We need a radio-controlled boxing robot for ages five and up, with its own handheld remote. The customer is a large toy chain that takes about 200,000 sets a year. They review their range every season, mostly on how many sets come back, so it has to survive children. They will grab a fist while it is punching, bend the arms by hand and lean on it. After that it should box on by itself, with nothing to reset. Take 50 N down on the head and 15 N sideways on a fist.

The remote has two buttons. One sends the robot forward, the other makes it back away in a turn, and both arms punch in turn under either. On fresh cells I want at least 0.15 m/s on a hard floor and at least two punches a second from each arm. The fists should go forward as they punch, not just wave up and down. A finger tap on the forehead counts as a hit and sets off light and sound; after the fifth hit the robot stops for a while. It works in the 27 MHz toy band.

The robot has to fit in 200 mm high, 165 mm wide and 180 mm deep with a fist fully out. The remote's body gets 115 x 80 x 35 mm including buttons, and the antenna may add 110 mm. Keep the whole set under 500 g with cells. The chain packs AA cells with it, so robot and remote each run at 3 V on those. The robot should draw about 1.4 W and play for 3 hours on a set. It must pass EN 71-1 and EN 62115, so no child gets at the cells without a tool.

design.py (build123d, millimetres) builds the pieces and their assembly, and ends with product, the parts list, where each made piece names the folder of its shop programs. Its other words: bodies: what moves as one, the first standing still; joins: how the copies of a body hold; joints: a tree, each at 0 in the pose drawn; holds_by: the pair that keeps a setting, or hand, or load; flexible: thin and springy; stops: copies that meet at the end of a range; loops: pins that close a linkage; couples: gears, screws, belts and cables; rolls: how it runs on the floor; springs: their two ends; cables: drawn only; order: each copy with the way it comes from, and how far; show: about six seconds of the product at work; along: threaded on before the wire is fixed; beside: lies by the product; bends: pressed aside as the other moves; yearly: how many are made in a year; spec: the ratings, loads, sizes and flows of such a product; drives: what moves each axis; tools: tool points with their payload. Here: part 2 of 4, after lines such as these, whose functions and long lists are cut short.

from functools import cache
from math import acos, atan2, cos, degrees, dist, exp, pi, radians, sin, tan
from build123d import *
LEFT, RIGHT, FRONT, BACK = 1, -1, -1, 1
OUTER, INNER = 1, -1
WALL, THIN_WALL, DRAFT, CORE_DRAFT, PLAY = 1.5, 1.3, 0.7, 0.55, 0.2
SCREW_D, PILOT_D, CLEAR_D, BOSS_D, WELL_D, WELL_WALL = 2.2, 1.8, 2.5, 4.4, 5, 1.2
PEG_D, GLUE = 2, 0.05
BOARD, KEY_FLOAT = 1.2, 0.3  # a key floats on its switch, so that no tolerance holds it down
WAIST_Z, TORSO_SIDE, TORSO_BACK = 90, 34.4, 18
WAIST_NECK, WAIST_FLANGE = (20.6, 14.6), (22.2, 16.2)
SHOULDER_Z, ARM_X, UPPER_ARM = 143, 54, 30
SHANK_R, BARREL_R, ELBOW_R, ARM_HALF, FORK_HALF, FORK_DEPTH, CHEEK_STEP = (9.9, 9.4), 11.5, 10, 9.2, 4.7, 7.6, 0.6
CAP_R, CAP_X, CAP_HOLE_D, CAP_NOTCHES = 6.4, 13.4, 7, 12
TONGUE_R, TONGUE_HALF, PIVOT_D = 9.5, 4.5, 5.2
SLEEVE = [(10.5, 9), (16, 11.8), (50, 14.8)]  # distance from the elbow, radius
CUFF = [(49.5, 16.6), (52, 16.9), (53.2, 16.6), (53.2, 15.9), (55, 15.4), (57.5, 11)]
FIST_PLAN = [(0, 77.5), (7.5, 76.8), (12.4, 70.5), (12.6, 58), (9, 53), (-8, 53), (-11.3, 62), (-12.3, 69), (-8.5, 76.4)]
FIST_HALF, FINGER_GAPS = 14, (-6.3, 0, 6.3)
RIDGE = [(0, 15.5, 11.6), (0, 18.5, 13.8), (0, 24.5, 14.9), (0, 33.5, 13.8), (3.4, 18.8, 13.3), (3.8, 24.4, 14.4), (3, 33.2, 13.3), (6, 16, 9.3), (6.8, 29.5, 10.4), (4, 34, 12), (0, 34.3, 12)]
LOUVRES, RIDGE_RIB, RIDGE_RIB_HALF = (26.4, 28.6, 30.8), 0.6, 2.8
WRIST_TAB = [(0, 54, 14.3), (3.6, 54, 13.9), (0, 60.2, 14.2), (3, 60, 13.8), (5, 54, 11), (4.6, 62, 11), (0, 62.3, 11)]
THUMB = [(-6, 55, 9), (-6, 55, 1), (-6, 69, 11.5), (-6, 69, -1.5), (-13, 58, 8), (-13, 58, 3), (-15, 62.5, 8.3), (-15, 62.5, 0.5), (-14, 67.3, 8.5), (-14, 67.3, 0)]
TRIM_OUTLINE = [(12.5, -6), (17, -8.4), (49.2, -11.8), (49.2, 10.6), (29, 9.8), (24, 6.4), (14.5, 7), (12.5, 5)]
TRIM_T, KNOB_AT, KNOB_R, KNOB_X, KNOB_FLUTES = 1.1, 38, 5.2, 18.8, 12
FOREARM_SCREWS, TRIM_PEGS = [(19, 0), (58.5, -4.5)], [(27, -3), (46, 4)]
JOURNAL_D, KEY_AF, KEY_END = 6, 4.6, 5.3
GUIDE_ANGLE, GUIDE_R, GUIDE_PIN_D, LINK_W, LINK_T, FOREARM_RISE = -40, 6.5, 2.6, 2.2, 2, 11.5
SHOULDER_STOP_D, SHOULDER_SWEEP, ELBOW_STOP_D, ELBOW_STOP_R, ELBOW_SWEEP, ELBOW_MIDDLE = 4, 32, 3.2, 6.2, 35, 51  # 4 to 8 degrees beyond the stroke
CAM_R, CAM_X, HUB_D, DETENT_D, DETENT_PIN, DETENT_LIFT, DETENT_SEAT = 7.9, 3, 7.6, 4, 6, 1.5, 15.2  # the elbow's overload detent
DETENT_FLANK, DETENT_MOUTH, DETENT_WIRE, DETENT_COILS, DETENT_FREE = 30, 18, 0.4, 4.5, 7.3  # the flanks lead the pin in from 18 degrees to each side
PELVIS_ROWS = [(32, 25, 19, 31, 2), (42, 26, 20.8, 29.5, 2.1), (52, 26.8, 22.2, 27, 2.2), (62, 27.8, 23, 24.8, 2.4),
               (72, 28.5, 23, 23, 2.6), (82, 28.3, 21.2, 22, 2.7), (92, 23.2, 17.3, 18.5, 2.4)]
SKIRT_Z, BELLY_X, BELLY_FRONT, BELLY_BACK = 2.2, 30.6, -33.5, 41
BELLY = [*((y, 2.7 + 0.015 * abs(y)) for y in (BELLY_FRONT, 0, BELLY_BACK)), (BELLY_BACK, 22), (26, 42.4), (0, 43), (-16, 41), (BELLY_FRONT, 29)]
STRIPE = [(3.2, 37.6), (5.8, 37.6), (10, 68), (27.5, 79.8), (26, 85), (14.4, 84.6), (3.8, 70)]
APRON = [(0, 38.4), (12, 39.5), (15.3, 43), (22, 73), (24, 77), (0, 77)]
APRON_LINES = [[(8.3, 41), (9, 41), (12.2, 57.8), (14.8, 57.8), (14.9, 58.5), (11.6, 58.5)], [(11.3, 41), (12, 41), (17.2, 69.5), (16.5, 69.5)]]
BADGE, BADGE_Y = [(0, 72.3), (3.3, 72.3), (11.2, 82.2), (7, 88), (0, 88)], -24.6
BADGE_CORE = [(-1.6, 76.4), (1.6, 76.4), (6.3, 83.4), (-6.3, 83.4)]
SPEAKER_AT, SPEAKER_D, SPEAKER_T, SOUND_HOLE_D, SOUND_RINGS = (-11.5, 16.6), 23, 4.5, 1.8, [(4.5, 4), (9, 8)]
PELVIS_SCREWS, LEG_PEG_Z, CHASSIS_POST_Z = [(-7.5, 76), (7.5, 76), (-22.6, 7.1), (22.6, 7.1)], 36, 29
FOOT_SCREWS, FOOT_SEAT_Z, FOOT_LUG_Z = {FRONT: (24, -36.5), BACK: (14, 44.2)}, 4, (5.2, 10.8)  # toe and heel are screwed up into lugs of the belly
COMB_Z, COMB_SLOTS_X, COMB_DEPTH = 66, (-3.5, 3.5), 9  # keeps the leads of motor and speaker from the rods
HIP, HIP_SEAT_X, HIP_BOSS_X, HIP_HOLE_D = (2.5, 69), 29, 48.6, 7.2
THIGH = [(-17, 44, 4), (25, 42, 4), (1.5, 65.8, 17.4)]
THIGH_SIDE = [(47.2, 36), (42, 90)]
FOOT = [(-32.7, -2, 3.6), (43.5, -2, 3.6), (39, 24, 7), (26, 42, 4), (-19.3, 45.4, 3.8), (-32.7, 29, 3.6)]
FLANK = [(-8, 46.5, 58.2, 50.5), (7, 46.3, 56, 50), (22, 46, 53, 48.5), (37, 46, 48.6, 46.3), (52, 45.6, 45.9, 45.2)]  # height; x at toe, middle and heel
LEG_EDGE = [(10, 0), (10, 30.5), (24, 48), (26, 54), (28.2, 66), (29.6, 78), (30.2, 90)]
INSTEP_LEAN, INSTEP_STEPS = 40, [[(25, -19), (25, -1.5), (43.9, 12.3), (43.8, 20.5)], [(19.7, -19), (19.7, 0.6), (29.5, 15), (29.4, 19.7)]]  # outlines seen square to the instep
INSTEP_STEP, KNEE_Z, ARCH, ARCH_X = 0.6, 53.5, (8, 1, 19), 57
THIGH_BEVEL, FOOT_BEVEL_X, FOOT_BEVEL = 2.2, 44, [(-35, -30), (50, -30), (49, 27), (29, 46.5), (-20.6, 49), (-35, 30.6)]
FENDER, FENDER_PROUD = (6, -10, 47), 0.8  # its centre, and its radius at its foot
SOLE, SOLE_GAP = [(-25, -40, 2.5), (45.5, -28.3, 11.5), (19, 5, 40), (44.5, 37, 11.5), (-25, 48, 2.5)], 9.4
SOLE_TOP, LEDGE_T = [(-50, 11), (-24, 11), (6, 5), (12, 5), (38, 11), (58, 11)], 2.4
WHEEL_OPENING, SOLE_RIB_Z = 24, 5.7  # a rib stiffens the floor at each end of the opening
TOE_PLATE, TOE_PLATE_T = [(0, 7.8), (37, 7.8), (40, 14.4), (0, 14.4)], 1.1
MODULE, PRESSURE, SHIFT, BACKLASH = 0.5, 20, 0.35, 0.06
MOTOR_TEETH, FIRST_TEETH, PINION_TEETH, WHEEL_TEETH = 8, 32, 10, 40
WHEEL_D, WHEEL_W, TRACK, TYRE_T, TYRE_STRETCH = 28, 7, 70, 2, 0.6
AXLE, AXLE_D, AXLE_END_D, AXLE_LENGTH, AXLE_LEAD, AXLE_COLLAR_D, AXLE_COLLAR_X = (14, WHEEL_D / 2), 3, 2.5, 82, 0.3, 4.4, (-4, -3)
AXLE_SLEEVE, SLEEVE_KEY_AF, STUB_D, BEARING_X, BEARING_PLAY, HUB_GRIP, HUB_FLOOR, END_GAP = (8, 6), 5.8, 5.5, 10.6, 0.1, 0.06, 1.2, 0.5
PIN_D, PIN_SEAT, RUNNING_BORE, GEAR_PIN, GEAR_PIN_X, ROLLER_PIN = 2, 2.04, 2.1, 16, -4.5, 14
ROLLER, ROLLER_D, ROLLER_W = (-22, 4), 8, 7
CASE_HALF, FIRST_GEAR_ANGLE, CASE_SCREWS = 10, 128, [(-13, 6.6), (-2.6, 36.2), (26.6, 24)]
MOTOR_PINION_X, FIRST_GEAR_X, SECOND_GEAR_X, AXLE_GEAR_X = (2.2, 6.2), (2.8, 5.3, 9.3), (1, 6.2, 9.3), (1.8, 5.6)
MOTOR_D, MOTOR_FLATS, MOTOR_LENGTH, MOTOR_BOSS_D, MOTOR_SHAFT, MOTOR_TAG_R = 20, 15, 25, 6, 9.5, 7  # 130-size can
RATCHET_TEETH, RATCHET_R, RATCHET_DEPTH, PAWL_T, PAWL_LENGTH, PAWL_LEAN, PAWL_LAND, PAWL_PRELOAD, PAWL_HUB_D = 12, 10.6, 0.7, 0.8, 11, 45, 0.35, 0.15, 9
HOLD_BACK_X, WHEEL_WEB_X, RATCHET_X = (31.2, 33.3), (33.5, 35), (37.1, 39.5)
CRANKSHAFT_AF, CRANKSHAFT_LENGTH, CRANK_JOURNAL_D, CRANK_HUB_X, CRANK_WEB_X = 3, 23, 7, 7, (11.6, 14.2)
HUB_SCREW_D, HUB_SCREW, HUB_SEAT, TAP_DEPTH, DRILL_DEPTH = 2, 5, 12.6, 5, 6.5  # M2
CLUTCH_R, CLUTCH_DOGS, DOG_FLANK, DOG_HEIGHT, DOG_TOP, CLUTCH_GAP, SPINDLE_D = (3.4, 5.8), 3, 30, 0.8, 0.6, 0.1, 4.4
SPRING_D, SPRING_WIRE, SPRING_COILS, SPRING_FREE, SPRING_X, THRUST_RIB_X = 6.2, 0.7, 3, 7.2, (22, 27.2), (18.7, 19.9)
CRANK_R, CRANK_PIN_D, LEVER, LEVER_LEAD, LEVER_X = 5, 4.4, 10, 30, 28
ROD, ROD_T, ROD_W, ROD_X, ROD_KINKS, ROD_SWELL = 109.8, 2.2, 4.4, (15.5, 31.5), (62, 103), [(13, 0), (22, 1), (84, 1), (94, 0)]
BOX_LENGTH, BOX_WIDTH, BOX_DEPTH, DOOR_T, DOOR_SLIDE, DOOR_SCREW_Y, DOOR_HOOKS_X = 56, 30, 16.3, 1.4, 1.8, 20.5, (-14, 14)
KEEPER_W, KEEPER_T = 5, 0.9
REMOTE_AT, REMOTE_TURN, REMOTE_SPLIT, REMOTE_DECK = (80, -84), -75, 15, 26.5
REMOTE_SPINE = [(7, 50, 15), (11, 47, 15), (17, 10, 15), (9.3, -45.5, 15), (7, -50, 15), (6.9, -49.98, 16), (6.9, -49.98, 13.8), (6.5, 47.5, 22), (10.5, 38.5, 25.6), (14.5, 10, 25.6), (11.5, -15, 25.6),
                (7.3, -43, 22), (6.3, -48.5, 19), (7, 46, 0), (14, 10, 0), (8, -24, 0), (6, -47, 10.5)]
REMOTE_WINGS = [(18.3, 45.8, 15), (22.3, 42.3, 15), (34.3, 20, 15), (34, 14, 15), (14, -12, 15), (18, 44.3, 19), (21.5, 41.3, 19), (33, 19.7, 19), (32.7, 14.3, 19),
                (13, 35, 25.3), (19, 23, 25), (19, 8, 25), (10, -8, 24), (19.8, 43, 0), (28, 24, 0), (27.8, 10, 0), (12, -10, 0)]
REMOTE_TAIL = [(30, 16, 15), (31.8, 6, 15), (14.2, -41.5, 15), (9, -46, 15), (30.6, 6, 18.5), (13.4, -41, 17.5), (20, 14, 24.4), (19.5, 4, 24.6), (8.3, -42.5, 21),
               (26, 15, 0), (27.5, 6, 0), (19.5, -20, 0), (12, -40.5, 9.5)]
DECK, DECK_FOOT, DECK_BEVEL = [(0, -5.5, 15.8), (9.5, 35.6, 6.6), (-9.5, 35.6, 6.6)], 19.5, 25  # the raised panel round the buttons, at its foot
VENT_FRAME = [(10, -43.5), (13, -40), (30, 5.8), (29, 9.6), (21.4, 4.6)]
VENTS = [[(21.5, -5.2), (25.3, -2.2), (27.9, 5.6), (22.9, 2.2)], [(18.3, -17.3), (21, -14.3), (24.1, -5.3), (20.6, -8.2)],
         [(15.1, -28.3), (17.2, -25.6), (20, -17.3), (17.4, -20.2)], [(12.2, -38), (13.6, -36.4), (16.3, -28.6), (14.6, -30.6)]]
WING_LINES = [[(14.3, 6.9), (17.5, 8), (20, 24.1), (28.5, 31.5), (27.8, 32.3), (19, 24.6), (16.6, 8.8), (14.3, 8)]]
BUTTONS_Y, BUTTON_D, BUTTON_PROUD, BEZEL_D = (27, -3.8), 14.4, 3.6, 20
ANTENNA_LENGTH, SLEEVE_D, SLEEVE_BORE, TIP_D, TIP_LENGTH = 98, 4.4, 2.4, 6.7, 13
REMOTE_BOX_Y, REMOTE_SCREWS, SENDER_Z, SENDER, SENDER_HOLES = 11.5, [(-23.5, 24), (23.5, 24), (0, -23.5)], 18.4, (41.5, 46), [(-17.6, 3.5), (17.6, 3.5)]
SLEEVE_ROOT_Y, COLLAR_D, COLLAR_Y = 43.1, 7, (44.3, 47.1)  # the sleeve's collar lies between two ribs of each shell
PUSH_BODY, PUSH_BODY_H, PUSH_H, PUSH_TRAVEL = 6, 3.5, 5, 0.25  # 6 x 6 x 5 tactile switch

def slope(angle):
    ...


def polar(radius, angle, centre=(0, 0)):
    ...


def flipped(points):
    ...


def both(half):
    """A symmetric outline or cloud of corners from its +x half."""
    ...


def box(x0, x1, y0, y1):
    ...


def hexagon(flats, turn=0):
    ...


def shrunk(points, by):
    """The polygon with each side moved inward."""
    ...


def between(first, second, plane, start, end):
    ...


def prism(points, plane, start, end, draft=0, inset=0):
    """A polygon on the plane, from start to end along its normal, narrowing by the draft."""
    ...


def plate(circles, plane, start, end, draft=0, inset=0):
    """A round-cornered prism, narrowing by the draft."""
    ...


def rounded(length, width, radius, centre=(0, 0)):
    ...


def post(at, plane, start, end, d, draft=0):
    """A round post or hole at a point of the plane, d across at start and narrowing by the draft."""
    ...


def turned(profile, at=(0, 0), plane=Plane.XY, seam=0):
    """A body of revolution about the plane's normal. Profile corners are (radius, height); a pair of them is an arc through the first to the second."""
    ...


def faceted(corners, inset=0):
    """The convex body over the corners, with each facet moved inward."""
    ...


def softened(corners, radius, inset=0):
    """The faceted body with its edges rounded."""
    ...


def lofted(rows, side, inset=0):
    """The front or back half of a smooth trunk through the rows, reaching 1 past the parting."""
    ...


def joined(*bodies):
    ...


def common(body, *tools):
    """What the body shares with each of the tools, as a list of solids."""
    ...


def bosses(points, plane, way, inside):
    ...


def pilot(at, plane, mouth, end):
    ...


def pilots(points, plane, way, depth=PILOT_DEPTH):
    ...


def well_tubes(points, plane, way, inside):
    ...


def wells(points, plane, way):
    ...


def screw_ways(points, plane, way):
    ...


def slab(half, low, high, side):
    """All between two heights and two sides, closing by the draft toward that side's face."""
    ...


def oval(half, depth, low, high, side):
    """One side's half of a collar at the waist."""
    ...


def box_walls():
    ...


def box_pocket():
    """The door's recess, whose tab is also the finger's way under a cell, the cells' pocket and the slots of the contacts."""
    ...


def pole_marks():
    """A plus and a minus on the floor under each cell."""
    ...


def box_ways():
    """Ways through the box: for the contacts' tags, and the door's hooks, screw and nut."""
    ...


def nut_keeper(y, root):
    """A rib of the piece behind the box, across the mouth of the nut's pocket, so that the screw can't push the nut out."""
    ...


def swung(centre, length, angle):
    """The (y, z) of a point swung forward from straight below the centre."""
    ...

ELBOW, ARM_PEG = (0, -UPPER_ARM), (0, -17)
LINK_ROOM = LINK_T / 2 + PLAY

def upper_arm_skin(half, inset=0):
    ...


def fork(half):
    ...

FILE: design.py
def arm_socket():
    return prism(hexagon(KEY_AF + 0.22), Plane.YZ, -10, KEY_END, CORE_DRAFT)


def stop_slots(radius, stop_d, middle, sweep, start, end):
    """Two opposite arcs for the stops of a joint."""
    arcs = [Edge.make_three_point_arc(*(polar(radius, middle + turn + angle) for angle in (-sweep, 0, sweep))) for turn in (0, 180)]
    return [Solid.extrude(Plane.YZ.offset(start) * Face(arc.offset_2d(stop_d / 2 + PLAY)), (end - start, 0, 0)) for arc in arcs]


def cap_well():
    return post((0, 0), Plane.YZ, CAP_SEAT, 15, CAP_HOLE_D, -1)


def upper_arm_half(half):
    """What both halves share: the tray, its cheek of the fork with the elbow's stops, the keyed hub and the rib that guides the link."""
    with BuildPart() as tray:
        add(upper_arm_skin(half))
        add(upper_arm_skin(half, WALL), mode=Mode.SUBTRACT)
        add(fork(half), mode=Mode.SUBTRACT)
        add([post((0, 0), Plane.YZ, half * LINK_ROOM, half * 8, 7.4, -CORE_DRAFT), post(ELBOW, Plane.YZ, half * FORK_HALF, half * 8, 8, -DRAFT)])
        add(common(upper_arm_skin(half, WALL / 2), prism(box(-12, 12, -13.5, -12.5), Plane.YZ, half * LINK_ROOM, half * 9, -DRAFT)))
        stops = [(0, ELBOW[1] + way * ELBOW_STOP_R) for way in (1, -1)]
        bar = plate([(*p, ELBOW_STOP_D / 2 + 0.05) for p in (stops[0], (0, ELBOW[1] - ELBOW_R))], Plane.YZ, half * FORK_HALF, half * 8, -DRAFT)
        add([*common(upper_arm_skin(half, WALL / 2), bar), *(post(p, Plane.YZ, half * FORK_HALF, half * (CAM_X + 0.3), ELBOW_STOP_D) for p in stops)])
        add(post(ARM_PEG, Plane.YZ, 0, half * 8, 3.4 if half == OUTER else 4.2, -DRAFT))
        add(arm_socket(), mode=Mode.SUBTRACT)
    return tray.part


CAP_SEAT, ELBOW_SEAT = KEY_END + WALL + PLAY, -ARM_HALF + 2


@cache
def make_upper_arm_outer():
    with BuildPart() as arm:
        add(upper_arm_half(OUTER))
        add([post((0, 0), Plane.YZ, KEY_END + PLAY, 10.5, CAP_HOLE_D + 2.4, -DRAFT), post((0, 0), Plane.YZ, 10.8, CAP_X, 2 * CAP_R + 0.2, 15)])
        add([post(polar(CAP_R + 0.3, 360 * k / CAP_NOTCHES), Plane.YZ, 11.7, 15, 1.2, -12) for k in range(CAP_NOTCHES)], mode=Mode.SUBTRACT)
        r, tip = PIVOT_D / 2, -FORK_HALF - 0.6
        add([turned([(0, FORK_HALF + 1), (r + 0.05, FORK_HALF + 1), (r - 0.05, tip + 0.3), (r - 0.35, tip), (0, tip)], ELBOW, Plane.YZ), post(ARM_PEG, Plane.YZ, 1, -2.5, PEG_D)])
        add([cap_well(), post((0, 0), Plane.YZ, 0, 10, CLEAR_D), pilot(ELBOW, Plane.YZ, tip, 7)], mode=Mode.SUBTRACT)
    return arm.part


@cache
def make_upper_arm_inner():
    with BuildPart() as arm:
        add(upper_arm_half(INNER))
        add(stop_slots(GUIDE_R, SHOULDER_STOP_D, 0, SHOULDER_SWEEP, -6, -10), mode=Mode.SUBTRACT)
        add([post(ELBOW, Plane.YZ, ELBOW_SEAT, -10, WELL_D), post(ELBOW, Plane.YZ, 0, -10, CLEAR_D), post(ELBOW, Plane.YZ, 0, -FORK_HALF - 0.6, PIVOT_D + 0.1),
             post(ARM_PEG, Plane.YZ, 0, -6.5, PEG_D + PLAY, CORE_DRAFT)], mode=Mode.SUBTRACT)
    return arm.part


@cache
def make_elbow_link():  # keeps the forearm nearly level as the upper arm swings
    with BuildPart() as link:
        with BuildSketch():
            with Locations((UPPER_ARM / 2, 0)):
                Rectangle(UPPER_ARM, LINK_W)
            with Locations((0, 0), (UPPER_ARM, 0)):
                Circle(2.6)
                Circle((GUIDE_PIN_D + PLAY) / 2, mode=Mode.SUBTRACT)
        extrude(amount=LINK_T / 2, both=True)
    return link.part


# Forearm and fist, as on the left side: the elbow at the origin, pointing along -y, outward along +x

FOREARM_PIN = swung((0, 0), GUIDE_R, GUIDE_ANGLE - FOREARM_RISE)
TONGUE = [(-13, 0, 6), (0, 0, TONGUE_R)]


def ahead(points):
    """(distance from the elbow, height) as (y, z)."""
    return [(-a, z) for a, z in points]


def sleeve(inset, end=SLEEVE[2][0]):
    (a0, r0), (a1, r1), (a2, r2) = SLEEVE
    r_end = r1 + (r2 - r1) * (end - a1) / (a2 - a1) - inset
    profile = [(0, a0 + inset - 0.6), (r0 - inset * 0.5, a0 + inset), ((r1 - 0.9 - inset * 0.9, a0 + 2.4 + inset * 0.5), (r1 - inset, a1)), (r_end, end), (0, end + 3 * bool(inset))]
    return turned(profile, plane=Plane.XZ, seam=90)


def fist(inset):
    middle = shrunk(FIST_PLAN, 2.6)
    corners = [(x, -a, way * (FIST_HALF - 4.2)) for x, a in FIST_PLAN for way in (1, -1)]
    corners += [(x, -a, way * (FIST_HALF - abs(x) * 0.06 - abs(a - 68) * 0.1)) for x, a in middle + [(0, 68), (0, 56)] for way in (1, -1)]
    return softened(corners, 1.5, inset)


def ridge(half):
    """The hump on the sleeve, with louvres across its front slope."""
    corners = both([(x, -a, z) for x, a, z in RIDGE])
    return faceted(corners) - [prism(ahead(box(a - 0.5, a + 0.5, 9, 20)), Plane.YZ, -half, half * 8, -DRAFT) - faceted(corners, 0.5) for a in LOUVRES]


def finger_gaps():
    """Grooves round the palm's side and the front, running out at the knuckles."""
    plan, gaps = [FIST_PLAN[0], (15, 76.1), (15, 53), *FIST_PLAN[5:]], []  # the run-out lets the half leave its mould
    for z in FINGER_GAPS:
        waist = Solid.make_loft([Pos(0, 0, z + rise) * Wire.make_polygon([(x, -a) for x, a in shrunk(plan, by)]) for rise, by in ((-1.4, -0.4), (0, 0.9), (1.4, -0.4))], ruled=True)
        gaps.append(prism(box(-13, 12, -80, -60), Plane.XY, z - 1.2, z + 1.2) - waist)
    return gaps


@cache
def forearm_skin(half, inset=0):
    with BuildPart() as skin:
        add(sleeve(inset))
        if not inset:
            add(turned([(0, CUFF[0][0] - 1), *((r, a + 0.1 * (k > 2)) for k, (a, r) in enumerate(CUFF)), (0, CUFF[-1][0] + 0.3)], plane=Plane.XZ, seam=90))
            add([ridge(half), *common(sleeve(-RIDGE_RIB, 51), prism(ahead(box(32, 50, 9, 20)), Plane.YZ, -RIDGE_RIB_HALF, RIDGE_RIB_HALF)), faceted(both([(x, -a, z) for x, a, z in WRIST_TAB]))])
        else:
            add(turned([(0, 45), (SLEEVE[2][1] - inset - 0.8, 45), (SLEEVE[2][1] - inset + 0.2, 51), (CUFF[4][1] - inset - 0.4, 55 - inset / 2), (CUFF[5][1] - inset, 57.5 - inset), (0, 58)], plane=Plane.XZ, seam=90))
        add(fist(inset * 1.3) if inset else fist(0) - finger_gaps())
        if half == INNER:
            add(softened([(x, -a, z) for x, a, z in THUMB], 1.3, inset))
        add(plate(TONGUE, Plane.YZ, -half, half * (TONGUE_HALF - inset * 0.85), 1, inset * 0.85))
    return skin.part


def link_slot():
    return prism([(0, 0), polar(13, -122), (13, -13), (13, 13), polar(13, 74)], Plane.YZ, -LINK_ROOM, LINK_ROOM)


def pivot_bore(half):
    return post((0, 0), Plane.YZ, 0, half * 6, PIVOT_D + 0.36, CORE_DRAFT)


def detent_ribs(half):
    """A cradle for the detent's pin and spring, with the spring's seat tied to the screw's boss."""
    side = [(-CAM_R, 3.2), (-DETENT_SEAT - 1.1, 3.2), (-DETENT_SEAT - 1.1, 0.6), (-FOREARM_SCREWS[0][0], 0.6)]
    inner = [(-DETENT_SEAT, 1.4), (-13, 1.4), (-13, DETENT_D / 2 + 0.15), (-CAM_R, DETENT_D / 2 + 0.15)]
    outline = inner + side + [(y, -z) for y, z in reversed(inner + side)]
    return common(forearm_skin(half, WALL / 2), prism(outline, Plane.YZ, 0, half * 14, -CORE_DRAFT))[0] - post((0, 0), Plane.XZ, CAM_R, DETENT_SEAT, DETENT_D + PLAY)


def neck_ribs(half):
    """The tongue's rim, carried on into the sleeve."""
    rib = [(-9.5, 5.9), (-17.5, 5), (-17.5, 6.3), (-9.5, 6.7)]
    return common(forearm_skin(half, WALL / 2), *(prism([(y, way * z) for y, z in rib], Plane.YZ, 0, half * 14, -CORE_DRAFT) for way in (1, -1)))


def fist_seam():
    return prism(box(-0.35, 0.35, -80, -62), Plane.XY, -15, 15)


@cache
def make_forearm(side, half):
    if side == RIGHT:
        return mirror(make_forearm(LEFT, half), Plane.YZ)
    inside, screws = forearm_skin(half, WALL / 2), ahead(FOREARM_SCREWS)
    with BuildPart() as arm:
        add(forearm_skin(half))
        split(bisect_by=Plane.YZ, keep=Keep.TOP if half == OUTER else Keep.BOTTOM)
        add(fist_seam() - fist(0.45), mode=Mode.SUBTRACT)
        add(forearm_skin(half, WALL), mode=Mode.SUBTRACT)
        add([post((0, 0), Plane.YZ, half * LINK_ROOM, half * 4, HUB_D), detent_ribs(half), *neck_ribs(half)])
        add([link_slot(), *stop_slots(ELBOW_STOP_R, ELBOW_STOP_D, ELBOW_MIDDLE, ELBOW_SWEEP, half * CAM_X, half * 5)], mode=Mode.SUBTRACT)
        if half == OUTER:
            add(bosses(screws, Plane.YZ, 1, inside))
            add(pilots(screws, Plane.YZ, 1), mode=Mode.SUBTRACT)
        else:
            add(well_tubes(screws, Plane.YZ, -1, inside))
            add(wells(screws, Plane.YZ, -1), mode=Mode.SUBTRACT)
            add(screw_ways(screws, Plane.YZ, -1), mode=Mode.SUBTRACT)
        add([pivot_bore(half), *(post(p, Plane.YZ, half * 8, half * 20, PEG_D + 2 * GLUE) for p in ahead(TRIM_PEGS))], mode=Mode.SUBTRACT)
    return arm.part


DETENT_AT = CAM_R + DETENT_D / 2 - DETENT_LIFT
DETENT_START = DETENT_AT + DETENT_D / 2


def detent_flank(turn):
    """Where the pin touches the cam after a turn out of its notch. The flank is a spiral, so that it meets the pin at one angle all the way."""
    centre = polar(DETENT_AT * exp(radians(turn) * slope(DETENT_FLANK)), 180 - turn)
    return polar(DETENT_D / 2, DETENT_FLANK - turn, centre)


@cache
def make_elbow_cam(side):  # carries the link's pin; greased, it lets the detent's pin go at about 40 mN m, and the next stroke clicks it home
    if side == RIGHT:
        return mirror(make_elbow_cam(LEFT), Plane.YZ)
    flank = [detent_flank(turn) for turn in (-5, DETENT_MOUTH / 2 - 2, DETENT_MOUTH + 2)]
    opposite = [(y, -z) for y, z in flank]
    with BuildPart() as cam:
        with BuildSketch(Plane.YZ.offset(CAM_X)):
            Circle(CAM_R)
            Circle((HUB_D + PLAY) / 2, mode=Mode.SUBTRACT)
            with BuildLine():
                ThreePointArc(*flank)
                ThreePointArc(*opposite)
                Line(flank[0], opposite[0])
                Polyline(flank[2], (-CAM_R - 1, 0), opposite[2])
            make_face(mode=Mode.SUBTRACT)
        extrude(amount=-CAM_X - 2)
        add([post((0, 0), Plane.YZ, LINK_ROOM, -3, 10, -CORE_DRAFT), prism(box(-0.7, 9, -9, 9), Plane.YZ, LINK_ROOM, -3, -CORE_DRAFT)], mode=Mode.SUBTRACT)
        add(post(FOREARM_PIN, Plane.YZ, LINK_ROOM, -2.6, GUIDE_PIN_D + 0.04, CORE_DRAFT))
    return cam.part


def coil(d, wire, length):
    with BuildPart() as spring:
        with BuildSketch():
            Circle(d / 2)
            Circle(d / 2 - wire, mode=Mode.SUBTRACT)
        extrude(amount=length)
    return spring.part


@cache
def make_detent_spring():
    return coil(DETENT_D, DETENT_WIRE, DETENT_SEAT - DETENT_START)


def trim_room(half):
    return [sleeve(-GLUE, 56), post((-KNOB_AT, 0), Plane.YZ, half * 10, half * (KNOB_X - 1.3), 7.4, 6)]


@cache
def make_trim(side, half):
    if side == RIGHT:
        return mirror(make_trim(LEFT, half), Plane.YZ)
    knob = (-KNOB_AT, 0)
    with BuildPart() as trim:
        add(common(sleeve(-TRIM_T, 55), prism(ahead(TRIM_OUTLINE), Plane.YZ, half * 3, half * 25, DRAFT)))
        add(post(knob, Plane.YZ, half * 13, half * KNOB_X, 2 * KNOB_R + 1, 9))
        add([post(polar(KNOB_R + 0.5, 360 * k / KNOB_FLUTES, knob), Plane.YZ, half * 15.4, half * 20, 1.4, -9) for k in range(KNOB_FLUTES)], mode=Mode.SUBTRACT)
        add(trim_room(half), mode=Mode.SUBTRACT)
        add(common(sleeve(-TRIM_T / 2, 55), *(post(p, Plane.YZ, half * 10.5, half * 20, PEG_D - 0.06, -CORE_DRAFT) for p in ahead(TRIM_PEGS))))
        if half == INNER:
            add(wells(ahead(FOREARM_SCREWS[:1]), Plane.YZ, -1), mode=Mode.SUBTRACT)
    return trim.part


# Pelvis


@cache
def pelvis_skin(side, inset=0):
    with BuildPart() as skin:
        add(common(lofted(PELVIS_ROWS, side, inset), slab(45, 33, WAIST_Z - 0.05 - inset, side)))
        add(common(prism(BELLY, Plane.YZ, -40, 40, inset=inset), slab(BELLY_X - inset, -10, 60, side)))
    return skin.part


def waist_bore(side, inset=0):
    return oval(WAIST_NECK[0] - WALL + inset, WAIST_NECK[1] - WALL + inset, WAIST_Z - 4, WAIST_Z + 6, side)


def axle_sleeve(grow):
    """The oval section of the gearbox's sleeves round the axle."""
    length, height = AXLE_SLEEVE
    return [(AXLE[0] + way * (length - height) / 2, AXLE[1], height / 2 + grow) for way in (-1, 1)]


def pelvis_seats(side):
    """Openings on the parting: for the gearbox's belly, posts and axle sleeves, and the legs' pegs."""
    seats = [prism(box(-12, 12, 1, 8), Plane.XZ, side, 27 if side == FRONT else -23, DRAFT),
             *(post((0, z), Plane.YZ, way * 28, way * 32, 3.1) for z in (CHASSIS_POST_Z, LEG_PEG_Z) for way in (LEFT, RIGHT))]
    slot = [(-3, AXLE[1], AXLE_SLEEVE[1] / 2 + 0.3), axle_sleeve(0.08)[1]]
    return seats + [plate(slot, Plane.YZ, way * 28, way * 32) for way in (LEFT, RIGHT) if side == BACK]


def foot_screws(side):
    x, y = FOOT_SCREWS[side]
    return [(way * x, y) for way in (LEFT, RIGHT)]


def foot_pilots(side):
    return [pilot(at, Plane.XY, FOOT_LUG_Z[0] - 0.1, FOOT_LUG_Z[1] + 0.1) for at in foot_screws(side)]


def pelvis_half(side, relief=()):
    """What both shells share: the wall, the flanged collar, the lugs for the feet and the seats."""
    wall = BELLY_FRONT if side == FRONT else BELLY_BACK
    with BuildPart() as half:
        add([pelvis_skin(side), *relief])
        add([oval(*WAIST_NECK, WAIST_Z - 1, WAIST_Z + 2.6, side), oval(*WAIST_FLANGE, WAIST_Z + WALL + 0.1, WAIST_Z + WALL + 1.8, side)])
        split(bisect_by=Plane.XZ, keep=Keep.TOP if side == FRONT else Keep.BOTTOM)
        add([pelvis_skin(side, THIN_WALL), waist_bore(side)], mode=Mode.SUBTRACT)
        add([prism(box(x - BOSS_D / 2, x + BOSS_D / 2, *FOOT_LUG_Z), Plane.XZ, side * 0.5 - wall, -y - side * 2.2, CORE_DRAFT) for x, y in foot_screws(side)])
        add([*pelvis_seats(side), *foot_pilots(side)], mode=Mode.SUBTRACT)
    return half.part


SOUND_HOLES = [polar(r, 360 * k / count, SPEAKER_AT) for r, count in SOUND_RINGS for k in range(count)]


def badge_room():
    return prism(both(BADGE), Plane.XZ, 15, -BADGE_Y - 0.6 - WALL, 5, 1.4)


@cache
def make_pelvis_front():
    raised = lambda height, *outlines: common(lofted(PELVIS_ROWS, FRONT, -height), *(prism(outline, Plane.XZ, 5, 30, DRAFT) for outline in outlines))
    apron = joined(*raised(0.45, both(APRON))) - [prism(line, Plane.XZ, 12, 30, -DRAFT) for half in APRON_LINES for line in (half, flipped(half))]
    with BuildPart() as pelvis:
        add(pelvis_half(FRONT, [apron, *raised(0.9, STRIPE, flipped(STRIPE))]))
        add(prism(both(BADGE), Plane.XZ, 16, -BADGE_Y, 12, -1.2) - pelvis_skin(FRONT, WALL / 2))
        add([prism(both(BADGE), Plane.XZ, -BADGE_Y - 0.6, 26, -20, 2.2), badge_room()], mode=Mode.SUBTRACT)
        add(prism(BADGE_CORE, Plane.XZ, -BADGE_Y - 0.8, -BADGE_Y + 0.1, 25))
        add(bosses(PELVIS_SCREWS, Plane.XZ, 1, pelvis_skin(FRONT, WALL / 2)))
        add(common(pelvis_skin(FRONT, WALL / 2), *(prism(box(x - 1.8, x + 1.8, 2, z), Plane.XZ, 0, 40, -CORE_DRAFT) for x, z in PELVIS_SCREWS[2:])))
        comb = common(pelvis_skin(FRONT, WALL / 2), prism(box(-7, 7, COMB_Z - 0.5, COMB_Z + 0.5), Plane.XZ, 2, 25, -CORE_DRAFT))[0]
        add(comb - [prism(box(x - 1.6, x + 1.6, COMB_Z - 2, COMB_Z + 2), Plane.XZ, COMB_DEPTH, 0, -2) for x in COMB_SLOTS_X])
        seat = -BELLY_FRONT - THIN_WALL
        add(common(pelvis_skin(FRONT, WALL / 2), post(SPEAKER_AT, Plane.XZ, seat - 2.5, seat + 0.5, SPEAKER_D + 2.4) - post(SPEAKER_AT, Plane.XZ, 20, seat, SPEAKER_D + 0.1)))
        add([*pilots(PELVIS_SCREWS, Plane.XZ, 1, 17), *(post(p, Plane.XZ, seat - 1, 40, SOUND_HOLE_D) for p in SOUND_HOLES)], mode=Mode.SUBTRACT)
    return pelvis.part


def hip_pilots():
    return [pilot(HIP, Plane.YZ, way * (HIP_SEAT_X + 0.1), way * 21.5) for way in (LEFT, RIGHT)]

@cache
def make_pelvis_back():
    inside = pelvis_skin(BACK, WALL / 2)
    with BuildPart() as pelvis:
        add(pelvis_half(BACK))
        add(well_tubes(PELVIS_SCREWS[:2], Plane.XZ, -1, inside))
        add(common(inside, *(plate([(x, 0, 3.5), (x, z, 3.5)], Plane.XZ, 0, -45, -CORE_DRAFT) for x, z in PELVIS_SCREWS[2:])))
        for way in (LEFT, RIGHT):
            add(common(inside, prism(box(way * 21, way * 32, HIP[1] - 2.1, HIP[1] + 2.1), Plane.XZ, 0, -25, -CORE_DRAFT)))
            add(prism(box(way * 27, way * (HIP_SEAT_X + 0.02), HIP[1] - 3, HIP[1] + 3), Plane.XZ, 0, -HIP[0] - 3, CORE_DRAFT))
        add([*wells(PELVIS_SCREWS, Plane.XZ, -1), *hip_pilots()], mode=Mode.SUBTRACT)
        add(screw_ways(PELVIS_SCREWS, Plane.XZ, -1), mode=Mode.SUBTRACT)
    return pelvis.part


# Legs and soles, as on the left side


def over_sole(lift=0, top=None):
    """All above the sole's top edge, or a band of that thickness on it."""
    upper = [(y, z + top) for y, z in SOLE_TOP] if top else [(SOLE_TOP[0][0], 100), (SOLE_TOP[-1][0], 100)]
    return prism([(y, z + lift) for y, z in SOLE_TOP] + upper[::-1], Plane.YZ, 2, 62, 0.6)


def inboard():
    return prism(LEG_EDGE + [(-20, LEG_EDGE[-1][1]), (-20, LEG_EDGE[0][1])], Plane.XZ, -70, 70)


def thigh(inset):
    side = prism([(10, 30), *THIGH_SIDE, (10, 90)], Plane.XZ, -40, 40, inset=inset)
    with BuildPart() as shell:
        add(common(plate(THIGH, Plane.YZ, 20, 50, 1.5, inset), side))
        chamfer(shell.faces().sort_by(Axis.X)[-1].edges(), THIGH_BEVEL - 0.55 * inset)
    return shell.part


def instep(inset):
    return plate(FOOT, Plane.YZ, 4, 60, 1.8, inset)


def flank(inset):
    with BuildPart() as bulge:
        for z, *reach in FLANK:
            with BuildSketch(Plane.XY.offset(z)):
                with BuildLine():
                    arc = [(x - inset * 1.05, y) for x, y in zip(reach, (-40, 8, 52))]
                    ThreePointArc(*arc)
                    Polyline(arc[0], (0, -40), (0, 52), arc[2])
                make_face()
        loft()
    return bulge.part


def foot(inset):
    fender = post(FENDER[:2], Plane.YZ, 45 - inset, 60, 2 * (FENDER[2] - inset * 0.5), 50)
    with BuildPart() as shoe:
        add([flank(inset), *common(flank(inset - FENDER_PROUD), fender)])
        add(instep(inset), mode=Mode.INTERSECT)
        add(prism(FOOT_BEVEL, Plane.YZ, 2, 60, 45, inset * 1.4 + 2 - FOOT_BEVEL_X), mode=Mode.INTERSECT)
    return shoe.part


@cache
def leg_skin(inset=0):
    hip = turned([(0, 36), (11 - inset * 1.3, 36), (10.4 - inset * 1.3, 43.5 - inset / 2), ((8.9 - inset * 1.1, 46.8 - inset * 0.8), (5.6 - inset * 0.6, HIP_BOSS_X - inset)), (0, HIP_BOSS_X - inset)], HIP, Plane.YZ)
    arch = turned([(0, 45), (ARCH[2] + 2.5 - inset, 45), (ARCH[2] - inset, ARCH_X - 1.5 - inset), (ARCH[2] - 2.5 - inset, ARCH_X - inset), (0, ARCH_X - inset + 0.5)], ARCH[:2], Plane.YZ, seam=-90)
    return joined(foot(inset), thigh(inset), hip, arch)


def hip_well():
    return post(HIP, Plane.YZ, HIP_SEAT_X + WALL, 55, HIP_HOLE_D - 0.5, -1)


@cache
def make_leg(side):
    if side == RIGHT:
        return mirror(make_leg(LEFT), Plane.YZ)
    with BuildPart() as leg:
        add(leg_skin())
        for k, line in enumerate(INSTEP_STEPS):
            add(common(instep(-INSTEP_STEP * (k + 1)), prism(line + [(5, line[-1][1] + 0.6), (5, line[0][1])], Plane.XZ.rotated((-INSTEP_LEAN, 0, 0)), 25, 55)))
        add(prism(box(-35, 35, KNEE_Z - 0.2, KNEE_Z + 0.2), Plane.YZ, 24, 50, -CORE_DRAFT) - thigh(0.35), mode=Mode.SUBTRACT)
        add(common(plate(SOLE, Plane.XY, 0, 20), over_sole(top=LEDGE_T)))
        add(over_sole(), mode=Mode.INTERSECT)
        add([leg_skin(THIN_WALL), inboard()], mode=Mode.SUBTRACT)
        add(common(leg_skin(WALL / 2), post(HIP, Plane.YZ, HIP_SEAT_X, 55, HIP_HOLE_D + 2, -1), post((0, LEG_PEG_Z), Plane.YZ, BELLY_X + 0.05, 55, 4, -CORE_DRAFT)))
        add(post((0, LEG_PEG_Z), Plane.YZ, BELLY_X - WALL, BELLY_X + 1, 3))
        add([hip_well(), post(HIP, Plane.YZ, 25, 35, CLEAR_D)], mode=Mode.SUBTRACT)
    return leg.part


def sole_skin(inset=0):
    with BuildPart() as skin:
        add(plate(SOLE, Plane.XY, 16, SKIRT_Z + inset, 2, inset - 0.1))
        chamfer(skin.faces().sort_by(Axis.Z)[0].edges(), 0.8 - inset / 3)
    return skin.part


def foot_seats(radius, start, end):
    """Round each of the sole's screws, and open toward the belly."""
    return [plate([(x, y, radius), (x, y - side * 5, radius)], Plane.XY, start, end) for side, (x, y) in FOOT_SCREWS.items()]


@cache
def make_sole(side):
    if side == RIGHT:
        return mirror(make_sole(LEFT), Plane.YZ)
    with BuildPart() as sole:
        add(sole_skin())
        add(over_sole(), mode=Mode.SUBTRACT)
        add(common(sole_skin(-TOE_PLATE_T - 0.15) - common(sole_skin(-0.15), over_sole()), prism(TOE_PLATE, Plane.XZ, 30, 50)))
        add([sole_skin(WALL), prism(box(-40, SOLE_GAP / 2, -60, 60), Plane.XY, 16, 0, -DRAFT)], mode=Mode.SUBTRACT)
        ribs = [box(BELLY_X, 62, y - 0.5, y + 0.5) for y in (AXLE[0] - WHEEL_OPENING / 2 - 0.7, AXLE[0] + WHEEL_OPENING / 2 + 0.7)]
        add(common(sole_skin(WALL / 2), *foot_seats(3.5, SKIRT_Z, FOOT_LUG_Z[0]), *(prism(rib, Plane.XY, SOLE_RIB_Z, SKIRT_Z + 1, -DRAFT) for rib in ribs)))
        add([*foot_seats(2.3, 0, FOOT_SEAT_Z), *(post(at, Plane.XY, 0, FOOT_LUG_Z[1], CLEAR_D) for at in FOOT_SCREWS.values())], mode=Mode.SUBTRACT)
        add([prism(box(-5, BELLY_X + PLAY, BELLY_FRONT - 0.4, BELLY_BACK + 0.4), Plane.XY, 0, 10),
             plate(rounded(2 * (WHEEL_W + 4), WHEEL_OPENING, 2, (BELLY_X, AXLE[0])), Plane.XY, 0, 10)], mode=Mode.SUBTRACT)
    return sole.part


# Remote

REMOTE_BOX = Plane((0, REMOTE_BOX_Y, 0), x_dir=(0, 1, 0), z_dir=(0, 0, -1))
REMOTE_PARTING = Plane.XY.offset(REMOTE_SPLIT)
ALONG_WHIP = Plane((0, 0, REMOTE_SPLIT), x_dir=(1, 0, 0), z_dir=(0, 1, 0))
SLEEVE_END_Y = REMOTE_SPINE[0][1] + ANTENNA_LENGTH - 1.5


@cache
def remote_skin(way, inset=0):
    """The top's or the bottom's form, doubled about the parting."""
    doubled = lambda corners: {(x, y, level) for x, y, z in both(corners) if way * (z - REMOTE_SPLIT) >= 0 for level in (z, 2 * REMOTE_SPLIT - z)}
    deck = [plate(DECK, Plane.XY, DECK_FOOT - inset, REMOTE_DECK - inset, DECK_BEVEL, inset * 0.65)] if way > 0 else []
    return joined(*(faceted(sorted(doubled(corners)), inset) for corners in (REMOTE_SPINE, REMOTE_WINGS, REMOTE_TAIL)), *deck)


def sleeve_seat():
    return post((0, 0), ALONG_WHIP, SLEEVE_ROOT_Y - 1, 52, SLEEVE_D + 0.1)


def remote_room(way):
    return [remote_skin(way, WALL if way > 0 else THIN_WALL), sleeve_seat()]


def remote_half(way):
    """What both shells share: the wall, and half of the antenna's seat with a rib at each end of its collar."""
    ribs = [box(-4, 4, SLEEVE_ROOT_Y, COLLAR_Y[0] - 0.1), box(-4, 4, COLLAR_Y[1] + 0.1, 52)]
    with BuildPart() as half:
        add(remote_skin(way))
        add(remote_room(way), mode=Mode.SUBTRACT)
        split(bisect_by=REMOTE_PARTING, keep=Keep.TOP if way > 0 else Keep.BOTTOM)
        add([rib - sleeve_seat() for rib in common(remote_skin(way, WALL / 2), *(prism(rib, REMOTE_PARTING, 0, way * 15, -CORE_DRAFT) for rib in ribs))])
    return half.part


@cache
def make_remote_top():
    mirrored = lambda outlines, draft: [prism(o, Plane.XY, 16.5, 30, draft) for outline in outlines for o in (outline, flipped(outline))]
    with BuildPart() as top:
        add(remote_half(1))
        add([frame - mirrored(VENTS, -DRAFT) - remote_skin(1, WALL / 2) for frame in common(faceted(both(REMOTE_TAIL), -0.4), *mirrored([VENT_FRAME], DRAFT))])
        add([line - remote_skin(1, 0.5) for line in mirrored(WING_LINES, -DRAFT)], mode=Mode.SUBTRACT)
        add(bosses(REMOTE_SCREWS, REMOTE_PARTING, 1, remote_skin(1, WALL / 2)))
        add(common(remote_skin(1, WALL / 2), REMOTE_BOX * nut_keeper(SENDER[0] / 2 + KEEPER_T, -REMOTE_DECK)))  # it passes beside the board
        add([*pilots(REMOTE_SCREWS, REMOTE_PARTING, 1, 6.3), *(post((0, y), Plane.XY, 20, 30, BEZEL_D + 2 * GLUE) for y in BUTTONS_Y)], mode=Mode.SUBTRACT)
    return top.part


@cache
def make_remote_bottom():
    with BuildPart() as bottom:
        add(remote_half(-1))
        add(well_tubes(REMOTE_SCREWS, REMOTE_PARTING, -1, remote_skin(-1, WALL / 2)))
        add([REMOTE_BOX * wall for wall in box_walls()])
        add([post(p, Plane.XY, 1, SENDER_Z, BOSS_D + 0.2, CORE_DRAFT) for p in SENDER_HOLES])
        add([prism(box(-8, 8, y - 0.6, y + 0.6), Plane.XY, BOX_DEPTH + 1, SENDER_Z) for y in BUTTONS_Y])
        add([*wells(REMOTE_SCREWS, REMOTE_PARTING, -1), *(REMOTE_BOX * room for room in box_pocket())], mode=Mode.SUBTRACT)
        add([REMOTE_BOX * mark for mark in pole_marks()])
        add([*screw_ways(REMOTE_SCREWS, REMOTE_PARTING, -1), *(REMOTE_BOX * way for way in box_ways()), *(pilot(p, Plane.XY, SENDER_Z, 4) for p in SENDER_HOLES)], mode=Mode.SUBTRACT)
    return bottom.part


@cache
def make_bezel():  # z = 0 at the remote's deck
    bore, r = BUTTON_D / 2 + PLAY, BEZEL_D / 2
    with BuildPart() as bezel:
        add(turned([(bore, -WALL - 1), (r + 0.9, -WALL - 1), (r + 0.9, -WALL), (r, -WALL), (r, 0.1), (r - 0.5, 0.5), (bore + 0.4, 0.5), (bore, 0.1)]))
        add(turned([(bore + 0.95, -WALL - 2), (r - 0.7, -WALL - 2), (r - 0.7, -WALL), (bore + 0.95, -WALL)]), mode=Mode.SUBTRACT)
    return bezel.part


@cache
def make_button():  # z = 0 at the remote's deck
    r, low, stem = BUTTON_D / 2, -WALL - 1 - KEY_FLOAT, SENDER_Z + BOARD + PUSH_H - REMOTE_DECK
    with BuildPart() as button:
        add(turned([(0, stem), (1.3, stem), (1.4, BUTTON_PROUD - WALL), (r - 2.3, BUTTON_PROUD - WALL - 0.3), (r - 1.3, BUTTON_PROUD - WALL - 1.4), (r - 1.2, low - 1), (r + 1.1, low - 1), (r + 1.1, low),
                    (r, low), (r - 0.1, BUTTON_PROUD - 2.2), ((r - 1.1, BUTTON_PROUD - 0.65), (r - 3, BUTTON_PROUD)), (0, BUTTON_PROUD)]))
    return button.part


@cache
def make_antenna_sleeve():  # the aerial inside it is a soft stranded lead
    with BuildPart() as tube:
        with BuildSketch():
            Circle(SLEEVE_D / 2)
            Circle(SLEEVE_BORE / 2, mode=Mode.SUBTRACT)
        extrude(amount=SLEEVE_END_Y - SLEEVE_ROOT_Y)
    return tube.part


@cache
def make_antenna_tip():  # z = 0 at the sleeve's end
    with BuildPart() as tip:
        add(post((0, 0), Plane.XY, 1.5 - TIP_LENGTH, 1.5, TIP_D + 0.1, DRAFT))
        fillet(tip.edges().sort_by(Axis.Z)[-1], 1.6)
        add(post((0, 0), Plane.XY, 0, -TIP_LENGTH, SLEEVE_D + GLUE, -CORE_DRAFT), mode=Mode.SUBTRACT)
    return tip.part


@cache
def make_antenna_collar():  # solvent-welded to the sleeve
    length = COLLAR_Y[1] - COLLAR_Y[0]
    with BuildPart() as collar:
        add(disc(COLLAR_D, 0, length))
        add(bore(SLEEVE_D + GLUE, 0, length), mode=Mode.SUBTRACT)
    return collar.part


# Drive. Axes are (y, z); a turning piece has its z along the robot's x.


def centres(a, b):
    return MODULE * (a + b) / 2


CRANK = polar(centres(WHEEL_TEETH, WHEEL_TEETH), 90, AXLE)
SECOND = polar(centres(PINION_TEETH, WHEEL_TEETH), 180, AXLE)
FIRST = polar(centres(PINION_TEETH, WHEEL_TEETH), FIRST_GEAR_ANGLE, SECOND)
MOTOR = polar(centres(MOTOR_TEETH, FIRST_TEETH), 180, FIRST)
CASE_OUTLINE = [(*AXLE, 12.1), (*CASE_SCREWS[2], 4.8), (*CRANK, 12.6), (MOTOR[0] - 3.9, MOTOR[1] + 5.1, 5.5), (ROLLER[0], 5.5, 3.6)]
CASE_SIDE, WHEEL_X, AXLE_END = CASE_HALF + THIN_WALL, (TRACK - WHEEL_W) / 2, AXLE_LENGTH / 2


def teeth(count, shift, start, end):
    """An involute spur gear with a tooth on +x. Pinions have their tips shortened to keep a land."""
    pitch = MODULE * count / 2
    base, root, tip = pitch * cos(radians(PRESSURE)), pitch + MODULE * (shift - 1.25), pitch + MODULE * (shift + 1) - 0.12 * (count <= PINION_TEETH)
    involute = lambda r: tan(acos(min(base / r, 1))) - acos(min(base / r, 1))
    half = lambda r: degrees((MODULE * (pi / 2 + 2 * shift * slope(PRESSURE)) - BACKLASH) / (2 * pitch) + involute(pitch) - involute(r))
    foot = max(root, base)
    flank, edges = [foot, (foot + tip) / 2, tip], []
    for k in range(count):
        at = 360 * k / count
        for way in (-1, 1):
            edges.append(Edge.make_three_point_arc(*(polar(r, at + way * half(r)) for r in flank)))
            if foot > root:
                edges.append(Edge.make_line(polar(root, at + way * half(foot)), polar(foot, at + way * half(foot))))
        edges.append(Edge.make_line(polar(tip, at - half(tip)), polar(tip, at + half(tip))))
        edges.append(Edge.make_line(polar(root, at + half(foot)), polar(root, at + 360 / count - half(foot))))
    return Solid.extrude(Pos(0, 0, start) * Face(Wire(edges)), (0, 0, end - start))


def disc(d, start, end, draft=0):
    return post((0, 0), Plane.XY, start, end, d, draft)


def bore(d, start, end):
    """A through bore with a lead-in at each end."""
    r, lead = d / 2, 0.3
    return turned([(0, start - 1), (r + lead, start - 1), (r + lead, start), (r, start + lead), (r, end - lead), (r + lead, end), (r + lead, end + 1), (0, end + 1)])


def blind_bore(d, mouth, floor):
    """The bore of a hub that is pressed on until the shaft's end meets its floor."""
    r, lead = d / 2, 0.3
    return turned([(0, mouth - 1), (r + lead, mouth - 1), (r + lead, mouth), (r, mouth + lead), (r, floor), (0, floor)])


def dish(inner, outer, face, floor):
    return turned([(inner, face), (inner + 0.1, floor), (outer - 0.1, floor), (outer, face)])


@cache
def make_motor_pinion():  # only the hub grips the shaft's knurl, so that the thin ring under the teeth doesn't split
    start, end = MOTOR_PINION_X
    with BuildPart() as pinion:
        add([teeth(MOTOR_TEETH, SHIFT, start, end), disc(5.2, end, MOTOR_SHAFT + 0.9)])
        add([blind_bore(PIN_D - HUB_GRIP, start, MOTOR_SHAFT), disc(PIN_D + 0.04, start, end, CORE_DRAFT)], mode=Mode.SUBTRACT)
    return pinion.part


@cache
def make_first_gear():
    start, step, end = FIRST_GEAR_X
    with BuildPart() as gear:
        add([teeth(FIRST_TEETH, -SHIFT, start, step), teeth(PINION_TEETH, SHIFT, step, end)])
        add([disc(RUNNING_BORE, start, end), dish(2.6, 5.8, start, start + 1)], mode=Mode.SUBTRACT)
    return gear.part


@cache
def make_second_gear():
    start, step, end = SECOND_GEAR_X
    with BuildPart() as gear:
        add([teeth(PINION_TEETH, SHIFT, start, step), teeth(WHEEL_TEETH, -SHIFT, step, end)])
        add([disc(RUNNING_BORE, start, CASE_HALF), dish(2.6, 7.8, end, end - 1.5)], mode=Mode.SUBTRACT)
    return gear.part


@cache
def make_axle_gear():  # pressed up to the axle's collar
    start, end = AXLE_GEAR_X
    with BuildPart() as gear:
        add([teeth(WHEEL_TEETH, -SHIFT, start, end), disc(6.4, start, AXLE_COLLAR_X[1], DRAFT)])
        add([bore(AXLE_D - HUB_GRIP, AXLE_COLLAR_X[1], end), dish(3.3, 7.6, end, end - 2)], mode=Mode.SUBTRACT)
    return gear.part


@cache
def make_crank_gear():  # its hub spaces the two cranks
    start, end = AXLE_GEAR_X
    with BuildPart() as gear:
        add([teeth(WHEEL_TEETH, SHIFT, start, end), disc(6.4, start, -CRANK_HUB_X, DRAFT), disc(6.4, end, CRANK_HUB_X)])
        add([*(prism(hexagon(CRANKSHAFT_AF + 0.02), Plane.XY, end, way * CRANK_HUB_X, -CORE_DRAFT) for way in (1, -1)), dish(3.3, 8, end, end - 2)], mode=Mode.SUBTRACT)
    return gear.part


@cache
def make_crankshaft():
    with BuildPart() as shaft:
        with BuildSketch():
            RegularPolygon(CRANKSHAFT_AF / 2, 6, major_radius=False)
        extrude(amount=CRANKSHAFT_LENGTH / 2, both=True)
        for way in (1, -1):
            end = CRANKSHAFT_LENGTH / 2
            add([disc(HUB_SCREW_D, way * end, way * (end - TAP_DEPTH)), disc(0.8 * HUB_SCREW_D, way * end, way * (end - DRILL_DEPTH))], mode=Mode.SUBTRACT)
    return shaft.part


CRANK_PIN_END = ROD_X[0] + ROD_T / 2 + PLAY


@cache
def make_crank():
    start, end = CRANK_WEB_X
    with BuildPart() as crank:
        add([plate([(0, 0, 4.4), (CRANK_R, 0, 3.4)], Plane.XY, start, end), disc(CRANK_JOURNAL_D, start, CRANK_HUB_X, CORE_DRAFT), post((CRANK_R, 0), Plane.XY, end, CRANK_PIN_END, CRANK_PIN_D)])
        add([prism(hexagon(CRANKSHAFT_AF + 0.03), Plane.XY, CRANKSHAFT_LENGTH / 2, 0, -CORE_DRAFT), disc(HUB_SCREW_D + PLAY, 0, 20), disc(4.3, HUB_SEAT, 20),
             pilot((CRANK_R, 0), Plane.XY, CRANK_PIN_END, start)], mode=Mode.SUBTRACT)
    return crank.part


def rod_line():
    """(along the rod, outward) of its middle: it steps out from the waist to the shoulder."""
    return [(-5, ROD_X[0]), *zip(ROD_KINKS, ROD_X), (ROD + 5, ROD_X[1])]


@cache
def make_rod():
    (start, end), (low, high) = ROD_KINKS, ROD_X
    middle = lambda a: low + (high - low) * min(max((a - start) / (end - start), 0), 1)
    stations = sorted([(-5, 0), *ROD_SWELL, (start, ROD_SWELL[1][1]), (end, 0), (ROD + 5, 0)])  # thicker between its eyes, against buckling
    side = [(a, middle(a) - ROD_T / 2 - swell) for a, swell in stations] + [(a, x + ROD_T / 2) for a, x in reversed(rod_line())]
    with BuildPart() as rod:
        add([prism(box(0, ROD, -ROD_W / 2, ROD_W / 2), Plane.XY, 34, 12, CORE_DRAFT), *(post((a, 0), Plane.XY, 12, 34, 7.2) for a in (0, ROD))])
        add([post((a, 0), Plane.XY, 12, 34, CRANK_PIN_D + PLAY) for a in (0, ROD)], mode=Mode.SUBTRACT)
        add(prism(side, Plane.XZ, -5, 5), mode=Mode.INTERSECT)
    return rod.part


# The lever turns freely on the shoulder shaft's round spindle, and drives the shaft by three sprung dogs, so that nothing slides under torque.
# At 65 mN m on an arm, or 40 on the crank, they ride out of their notches. The arm then goes to its stop, where the next stroke clicks them home.

LEVER_FACE, COLLAR_FACE, CLUTCH_LIFT = ROD_X[1] - ROD_T / 2 - PLAY, TORSO_SIDE - WALL - PLAY, DOG_HEIGHT - CLUTCH_GAP


def dogs(inner, outer, height):
    """Ridges on the lever's face whose flanks fan out from the axis."""
    foot = DOG_TOP / 2 + DOG_HEIGHT / slope(DOG_FLANK)
    top, mean = foot - height / slope(DOG_FLANK), sum(CLUTCH_R) / 2
    section = lambda r: Wire.make_polygon([(y * r / mean, LEVER_FACE + z) for y, z in ((-foot, 0), (foot, 0), (top, height), (-top, height))])
    return [Rot(0, 0, 360 * (k + 0.5) / CLUTCH_DOGS) * between(section(inner), section(outer), Plane.YZ, inner, outer) for k in range(CLUTCH_DOGS)]


@cache
def make_shoulder_lever():
    r = CRANK_PIN_D / 2
    with BuildPart() as lever:
        add([plate([(0, 0, CLUTCH_R[1]), (LEVER, 0, 3.2)], Plane.XY, LEVER_X, LEVER_FACE), disc(SPRING_D + 1, SPRING_X[1], LEVER_X)])
        add(dogs(CLUTCH_R[0], CLUTCH_R[1] - 0.4, DOG_HEIGHT))
        add(turned([(0, LEVER_FACE), (r, LEVER_FACE), (r, COLLAR_FACE - 0.3), (r - 0.3, COLLAR_FACE), (0, COLLAR_FACE)], (LEVER, 0)))
        add([bore(SPINDLE_D + PLAY, SPRING_X[1], LEVER_FACE), post((LEVER, 0), Plane.XY, LEVER_X, COLLAR_FACE - 1.2, 2)], mode=Mode.SUBTRACT)
    return lever.part


def shaft_pilots():
    middle = (SPRING_X[0] + ARM_X + KEY_END) / 2
    return [pilot((0, 0), Plane.XY, SPRING_X[0], middle - 1.5), pilot((0, 0), Plane.XY, ARM_X + KEY_END, middle + 1.5)]


@cache
def make_shoulder_shaft():
    face, arm, end = LEVER_FACE + CLUTCH_GAP, ARM_X - ARM_HALF, ARM_X + KEY_END
    with BuildPart() as shaft:
        add(disc(2 * CLUTCH_R[1], face, COLLAR_FACE))
        add(dogs(CLUTCH_R[0] - 0.7, CLUTCH_R[1] + 0.5, DOG_HEIGHT + CLUTCH_GAP), mode=Mode.SUBTRACT)
        add([disc(SPINDLE_D + 0.06, face, SPRING_X[0], CORE_DRAFT), disc(JOURNAL_D, COLLAR_FACE, arm, CORE_DRAFT)])
        add(common(prism(hexagon(KEY_AF + 0.15), Plane.XY, arm, end, CORE_DRAFT), turned([(0, arm), (3, arm), (3, end - 1.1), (1.9, end), (0, end)])))
        add(shaft_pilots(), mode=Mode.SUBTRACT)
    return shaft.part


@cache
def make_clutch_spring():  # 10 N seated, 13 N lifted
    return coil(SPRING_D, SPRING_WIRE, SPRING_X[1] - SPRING_X[0])


def axle_profile():
    """(radius, x) from end to end: the knurled ends are reduced, so that they pass the gear and the close bearings."""
    r, end_r, (start, stop) = AXLE_D / 2, AXLE_END_D / 2, AXLE_COLLAR_X
    tip = lambda hub: [(r, hub - 1.5), (end_r, hub - 1), (end_r, AXLE_END - AXLE_LEAD), (end_r - AXLE_LEAD, AXLE_END), (0, AXLE_END)]
    return [(a, -x) for a, x in reversed(tip(RATCHET_X[0]))] + [(r, start), (AXLE_COLLAR_D / 2, start), (AXLE_COLLAR_D / 2, stop), (r, stop)] + tip(WHEEL_X)


@cache
def make_axle():  # knurled under the gear, the left wheel and the ratchet
    with BuildPart() as axle:
        with BuildSketch(Plane.XZ):
            Polygon(*axle_profile(), align=None)
        revolve(axis=Axis.Z)
    return axle.part


def wheel(web, hub_r, hub_end, rim_end):
    """Rim, flange for the tyre, web and hub."""
    r = WHEEL_D / 2 - TYRE_T
    pocket = [(0, web[0]), (RATCHET_R, web[0]), (RATCHET_R + 0.05, WHEEL_X)] if web[0] > WHEEL_X else [(0, WHEEL_X)]
    return turned([*pocket, (r + 1, WHEEL_X), (r + 1, WHEEL_X + 1), (r + 0.05, WHEEL_X + 1), (r - 0.03, rim_end - 0.4), (r - 0.4, rim_end), (RATCHET_R + 0.05, rim_end), (RATCHET_R, web[1]),
                   (hub_r + 0.1, web[1]), (hub_r, hub_end), (0, hub_end)])


@cache
def make_wheel():
    with BuildPart() as hub:
        add(wheel((WHEEL_X, WHEEL_X + WALL), 3, AXLE_END + HUB_FLOOR, WHEEL_X + WHEEL_W))
        add(blind_bore(AXLE_END_D - HUB_GRIP, WHEEL_X, AXLE_END), mode=Mode.SUBTRACT)
    return hub.part


@cache
def make_ratchet_wheel():  # a ring of teeth on each side of the web
    step, hub_end, rim_end = 360 / RATCHET_TEETH, RATCHET_X[0] - 0.3, RATCHET_X[1] + 0.5
    with BuildPart() as hub:
        add(wheel(WHEEL_WEB_X, 4.2, hub_end, rim_end))
        for k in range(RATCHET_TEETH):
            tooth = [polar(RATCHET_R + 0.4, step * (k - 1) + 3), polar(RATCHET_R - RATCHET_DEPTH, step * k), polar(RATCHET_R + 0.4, step * k)]
            add([prism(tooth, Plane.XY, WHEEL_WEB_X[0], WHEEL_X), prism(tooth, Plane.XY, WHEEL_WEB_X[1], rim_end, CORE_DRAFT)])
        add(bore(STUB_D + PLAY, WHEEL_WEB_X[0], hub_end), mode=Mode.SUBTRACT)
    return hub.part


def pawls(start, end):
    """A hub with two straight sprung arms. The wheel's teeth ride over their tips going forward; going back they butt on them, and load them end-on."""
    tip, back = (RATCHET_R + PAWL_PRELOAD, 0.05), 90 + PAWL_LEAN
    heel = (tip[0], tip[1] + PAWL_LAND)
    toe = (tip[0] + PAWL_LAND * slope(PAWL_LEAN) - PAWL_T / cos(radians(PAWL_LEAN)), tip[1])
    root = polar(PAWL_LENGTH, back, heel)
    behind = lambda along, inward: polar(inward, back + 90, polar(along, back, root))
    outline = [toe, tip, heel, behind(1.3, 0), behind(2.8, 2.2), behind(0, 9.5), behind(-2.5, 4.2), behind(0, PAWL_T + 0.5), behind(-0.4, PAWL_T)]
    with BuildPart() as arms:
        with BuildSketch(Plane.XY.offset(start)):
            Circle(PAWL_HUB_D / 2)
            with PolarLocations(0, 2):
                Polygon(*outline, align=None)
        extrude(amount=end - start)
    return arms.part


@cache
def make_ratchet():  # drives the right wheel forward, and slips in reverse
    with BuildPart() as hub:
        add([pawls(*RATCHET_X), disc(6, RATCHET_X[1], AXLE_END + HUB_FLOOR)])
        add(blind_bore(AXLE_END_D - HUB_GRIP, RATCHET_X[0], AXLE_END), mode=Mode.SUBTRACT)
    return hub.part


@cache
def make_hold_back():  # keeps the right wheel from rolling back, so that the robot reverses round it
    with BuildPart() as hub:
        add(pawls(*HOLD_BACK_X))
        add(prism(hexagon(SLEEVE_KEY_AF + 0.1), Plane.XY, *HOLD_BACK_X), mode=Mode.SUBTRACT)
    return hub.part


@cache
def make_tyre():
    with BuildPart() as tyre:
        add(disc(WHEEL_D, WHEEL_X + 1, WHEEL_X + WHEEL_W - 0.4))
        fillet(tyre.edges().filter_by(GeomType.CIRCLE), 0.8)
        add(disc(WHEEL_D - 2 * TYRE_T - TYRE_STRETCH, 0, 50), mode=Mode.SUBTRACT)
    return tyre.part


@cache
def make_roller():  # crowned, so that it skids sideways in the turn
    with BuildPart() as roller:
        add(turned([(0, -ROLLER_W / 2), (2.6, -ROLLER_W / 2), ((ROLLER_D / 2, 0), (2.6, ROLLER_W / 2)), (0, ROLLER_W / 2)]))
        add(bore(RUNNING_BORE + 0.05, -ROLLER_W / 2, ROLLER_W / 2), mode=Mode.SUBTRACT)
    return roller.part


def can(start, end, grow=0, draft=0):
    """The motor's section, round with two flats, on the gearbox's side plane."""
    flats = box(MOTOR[0] - MOTOR_FLATS / 2, MOTOR[0] + MOTOR_FLATS / 2, 0, 50)
    return common(post(MOTOR, Plane.YZ, start, end, MOTOR_D + 2 * grow, draft), prism(flats, Plane.YZ, start, end, draft, -grow))[0]


@cache
def case_skin(side, inset=0):
    case = plate(CASE_OUTLINE, Plane.YZ, -side * bool(inset), side * (CASE_SIDE - inset), DRAFT, inset)
    return case if side == LEFT else joined(case, can(-2, -MOTOR_LENGTH - 0.1 - THIN_WALL + inset, 0.35 + THIN_WALL - inset, CORE_DRAFT))
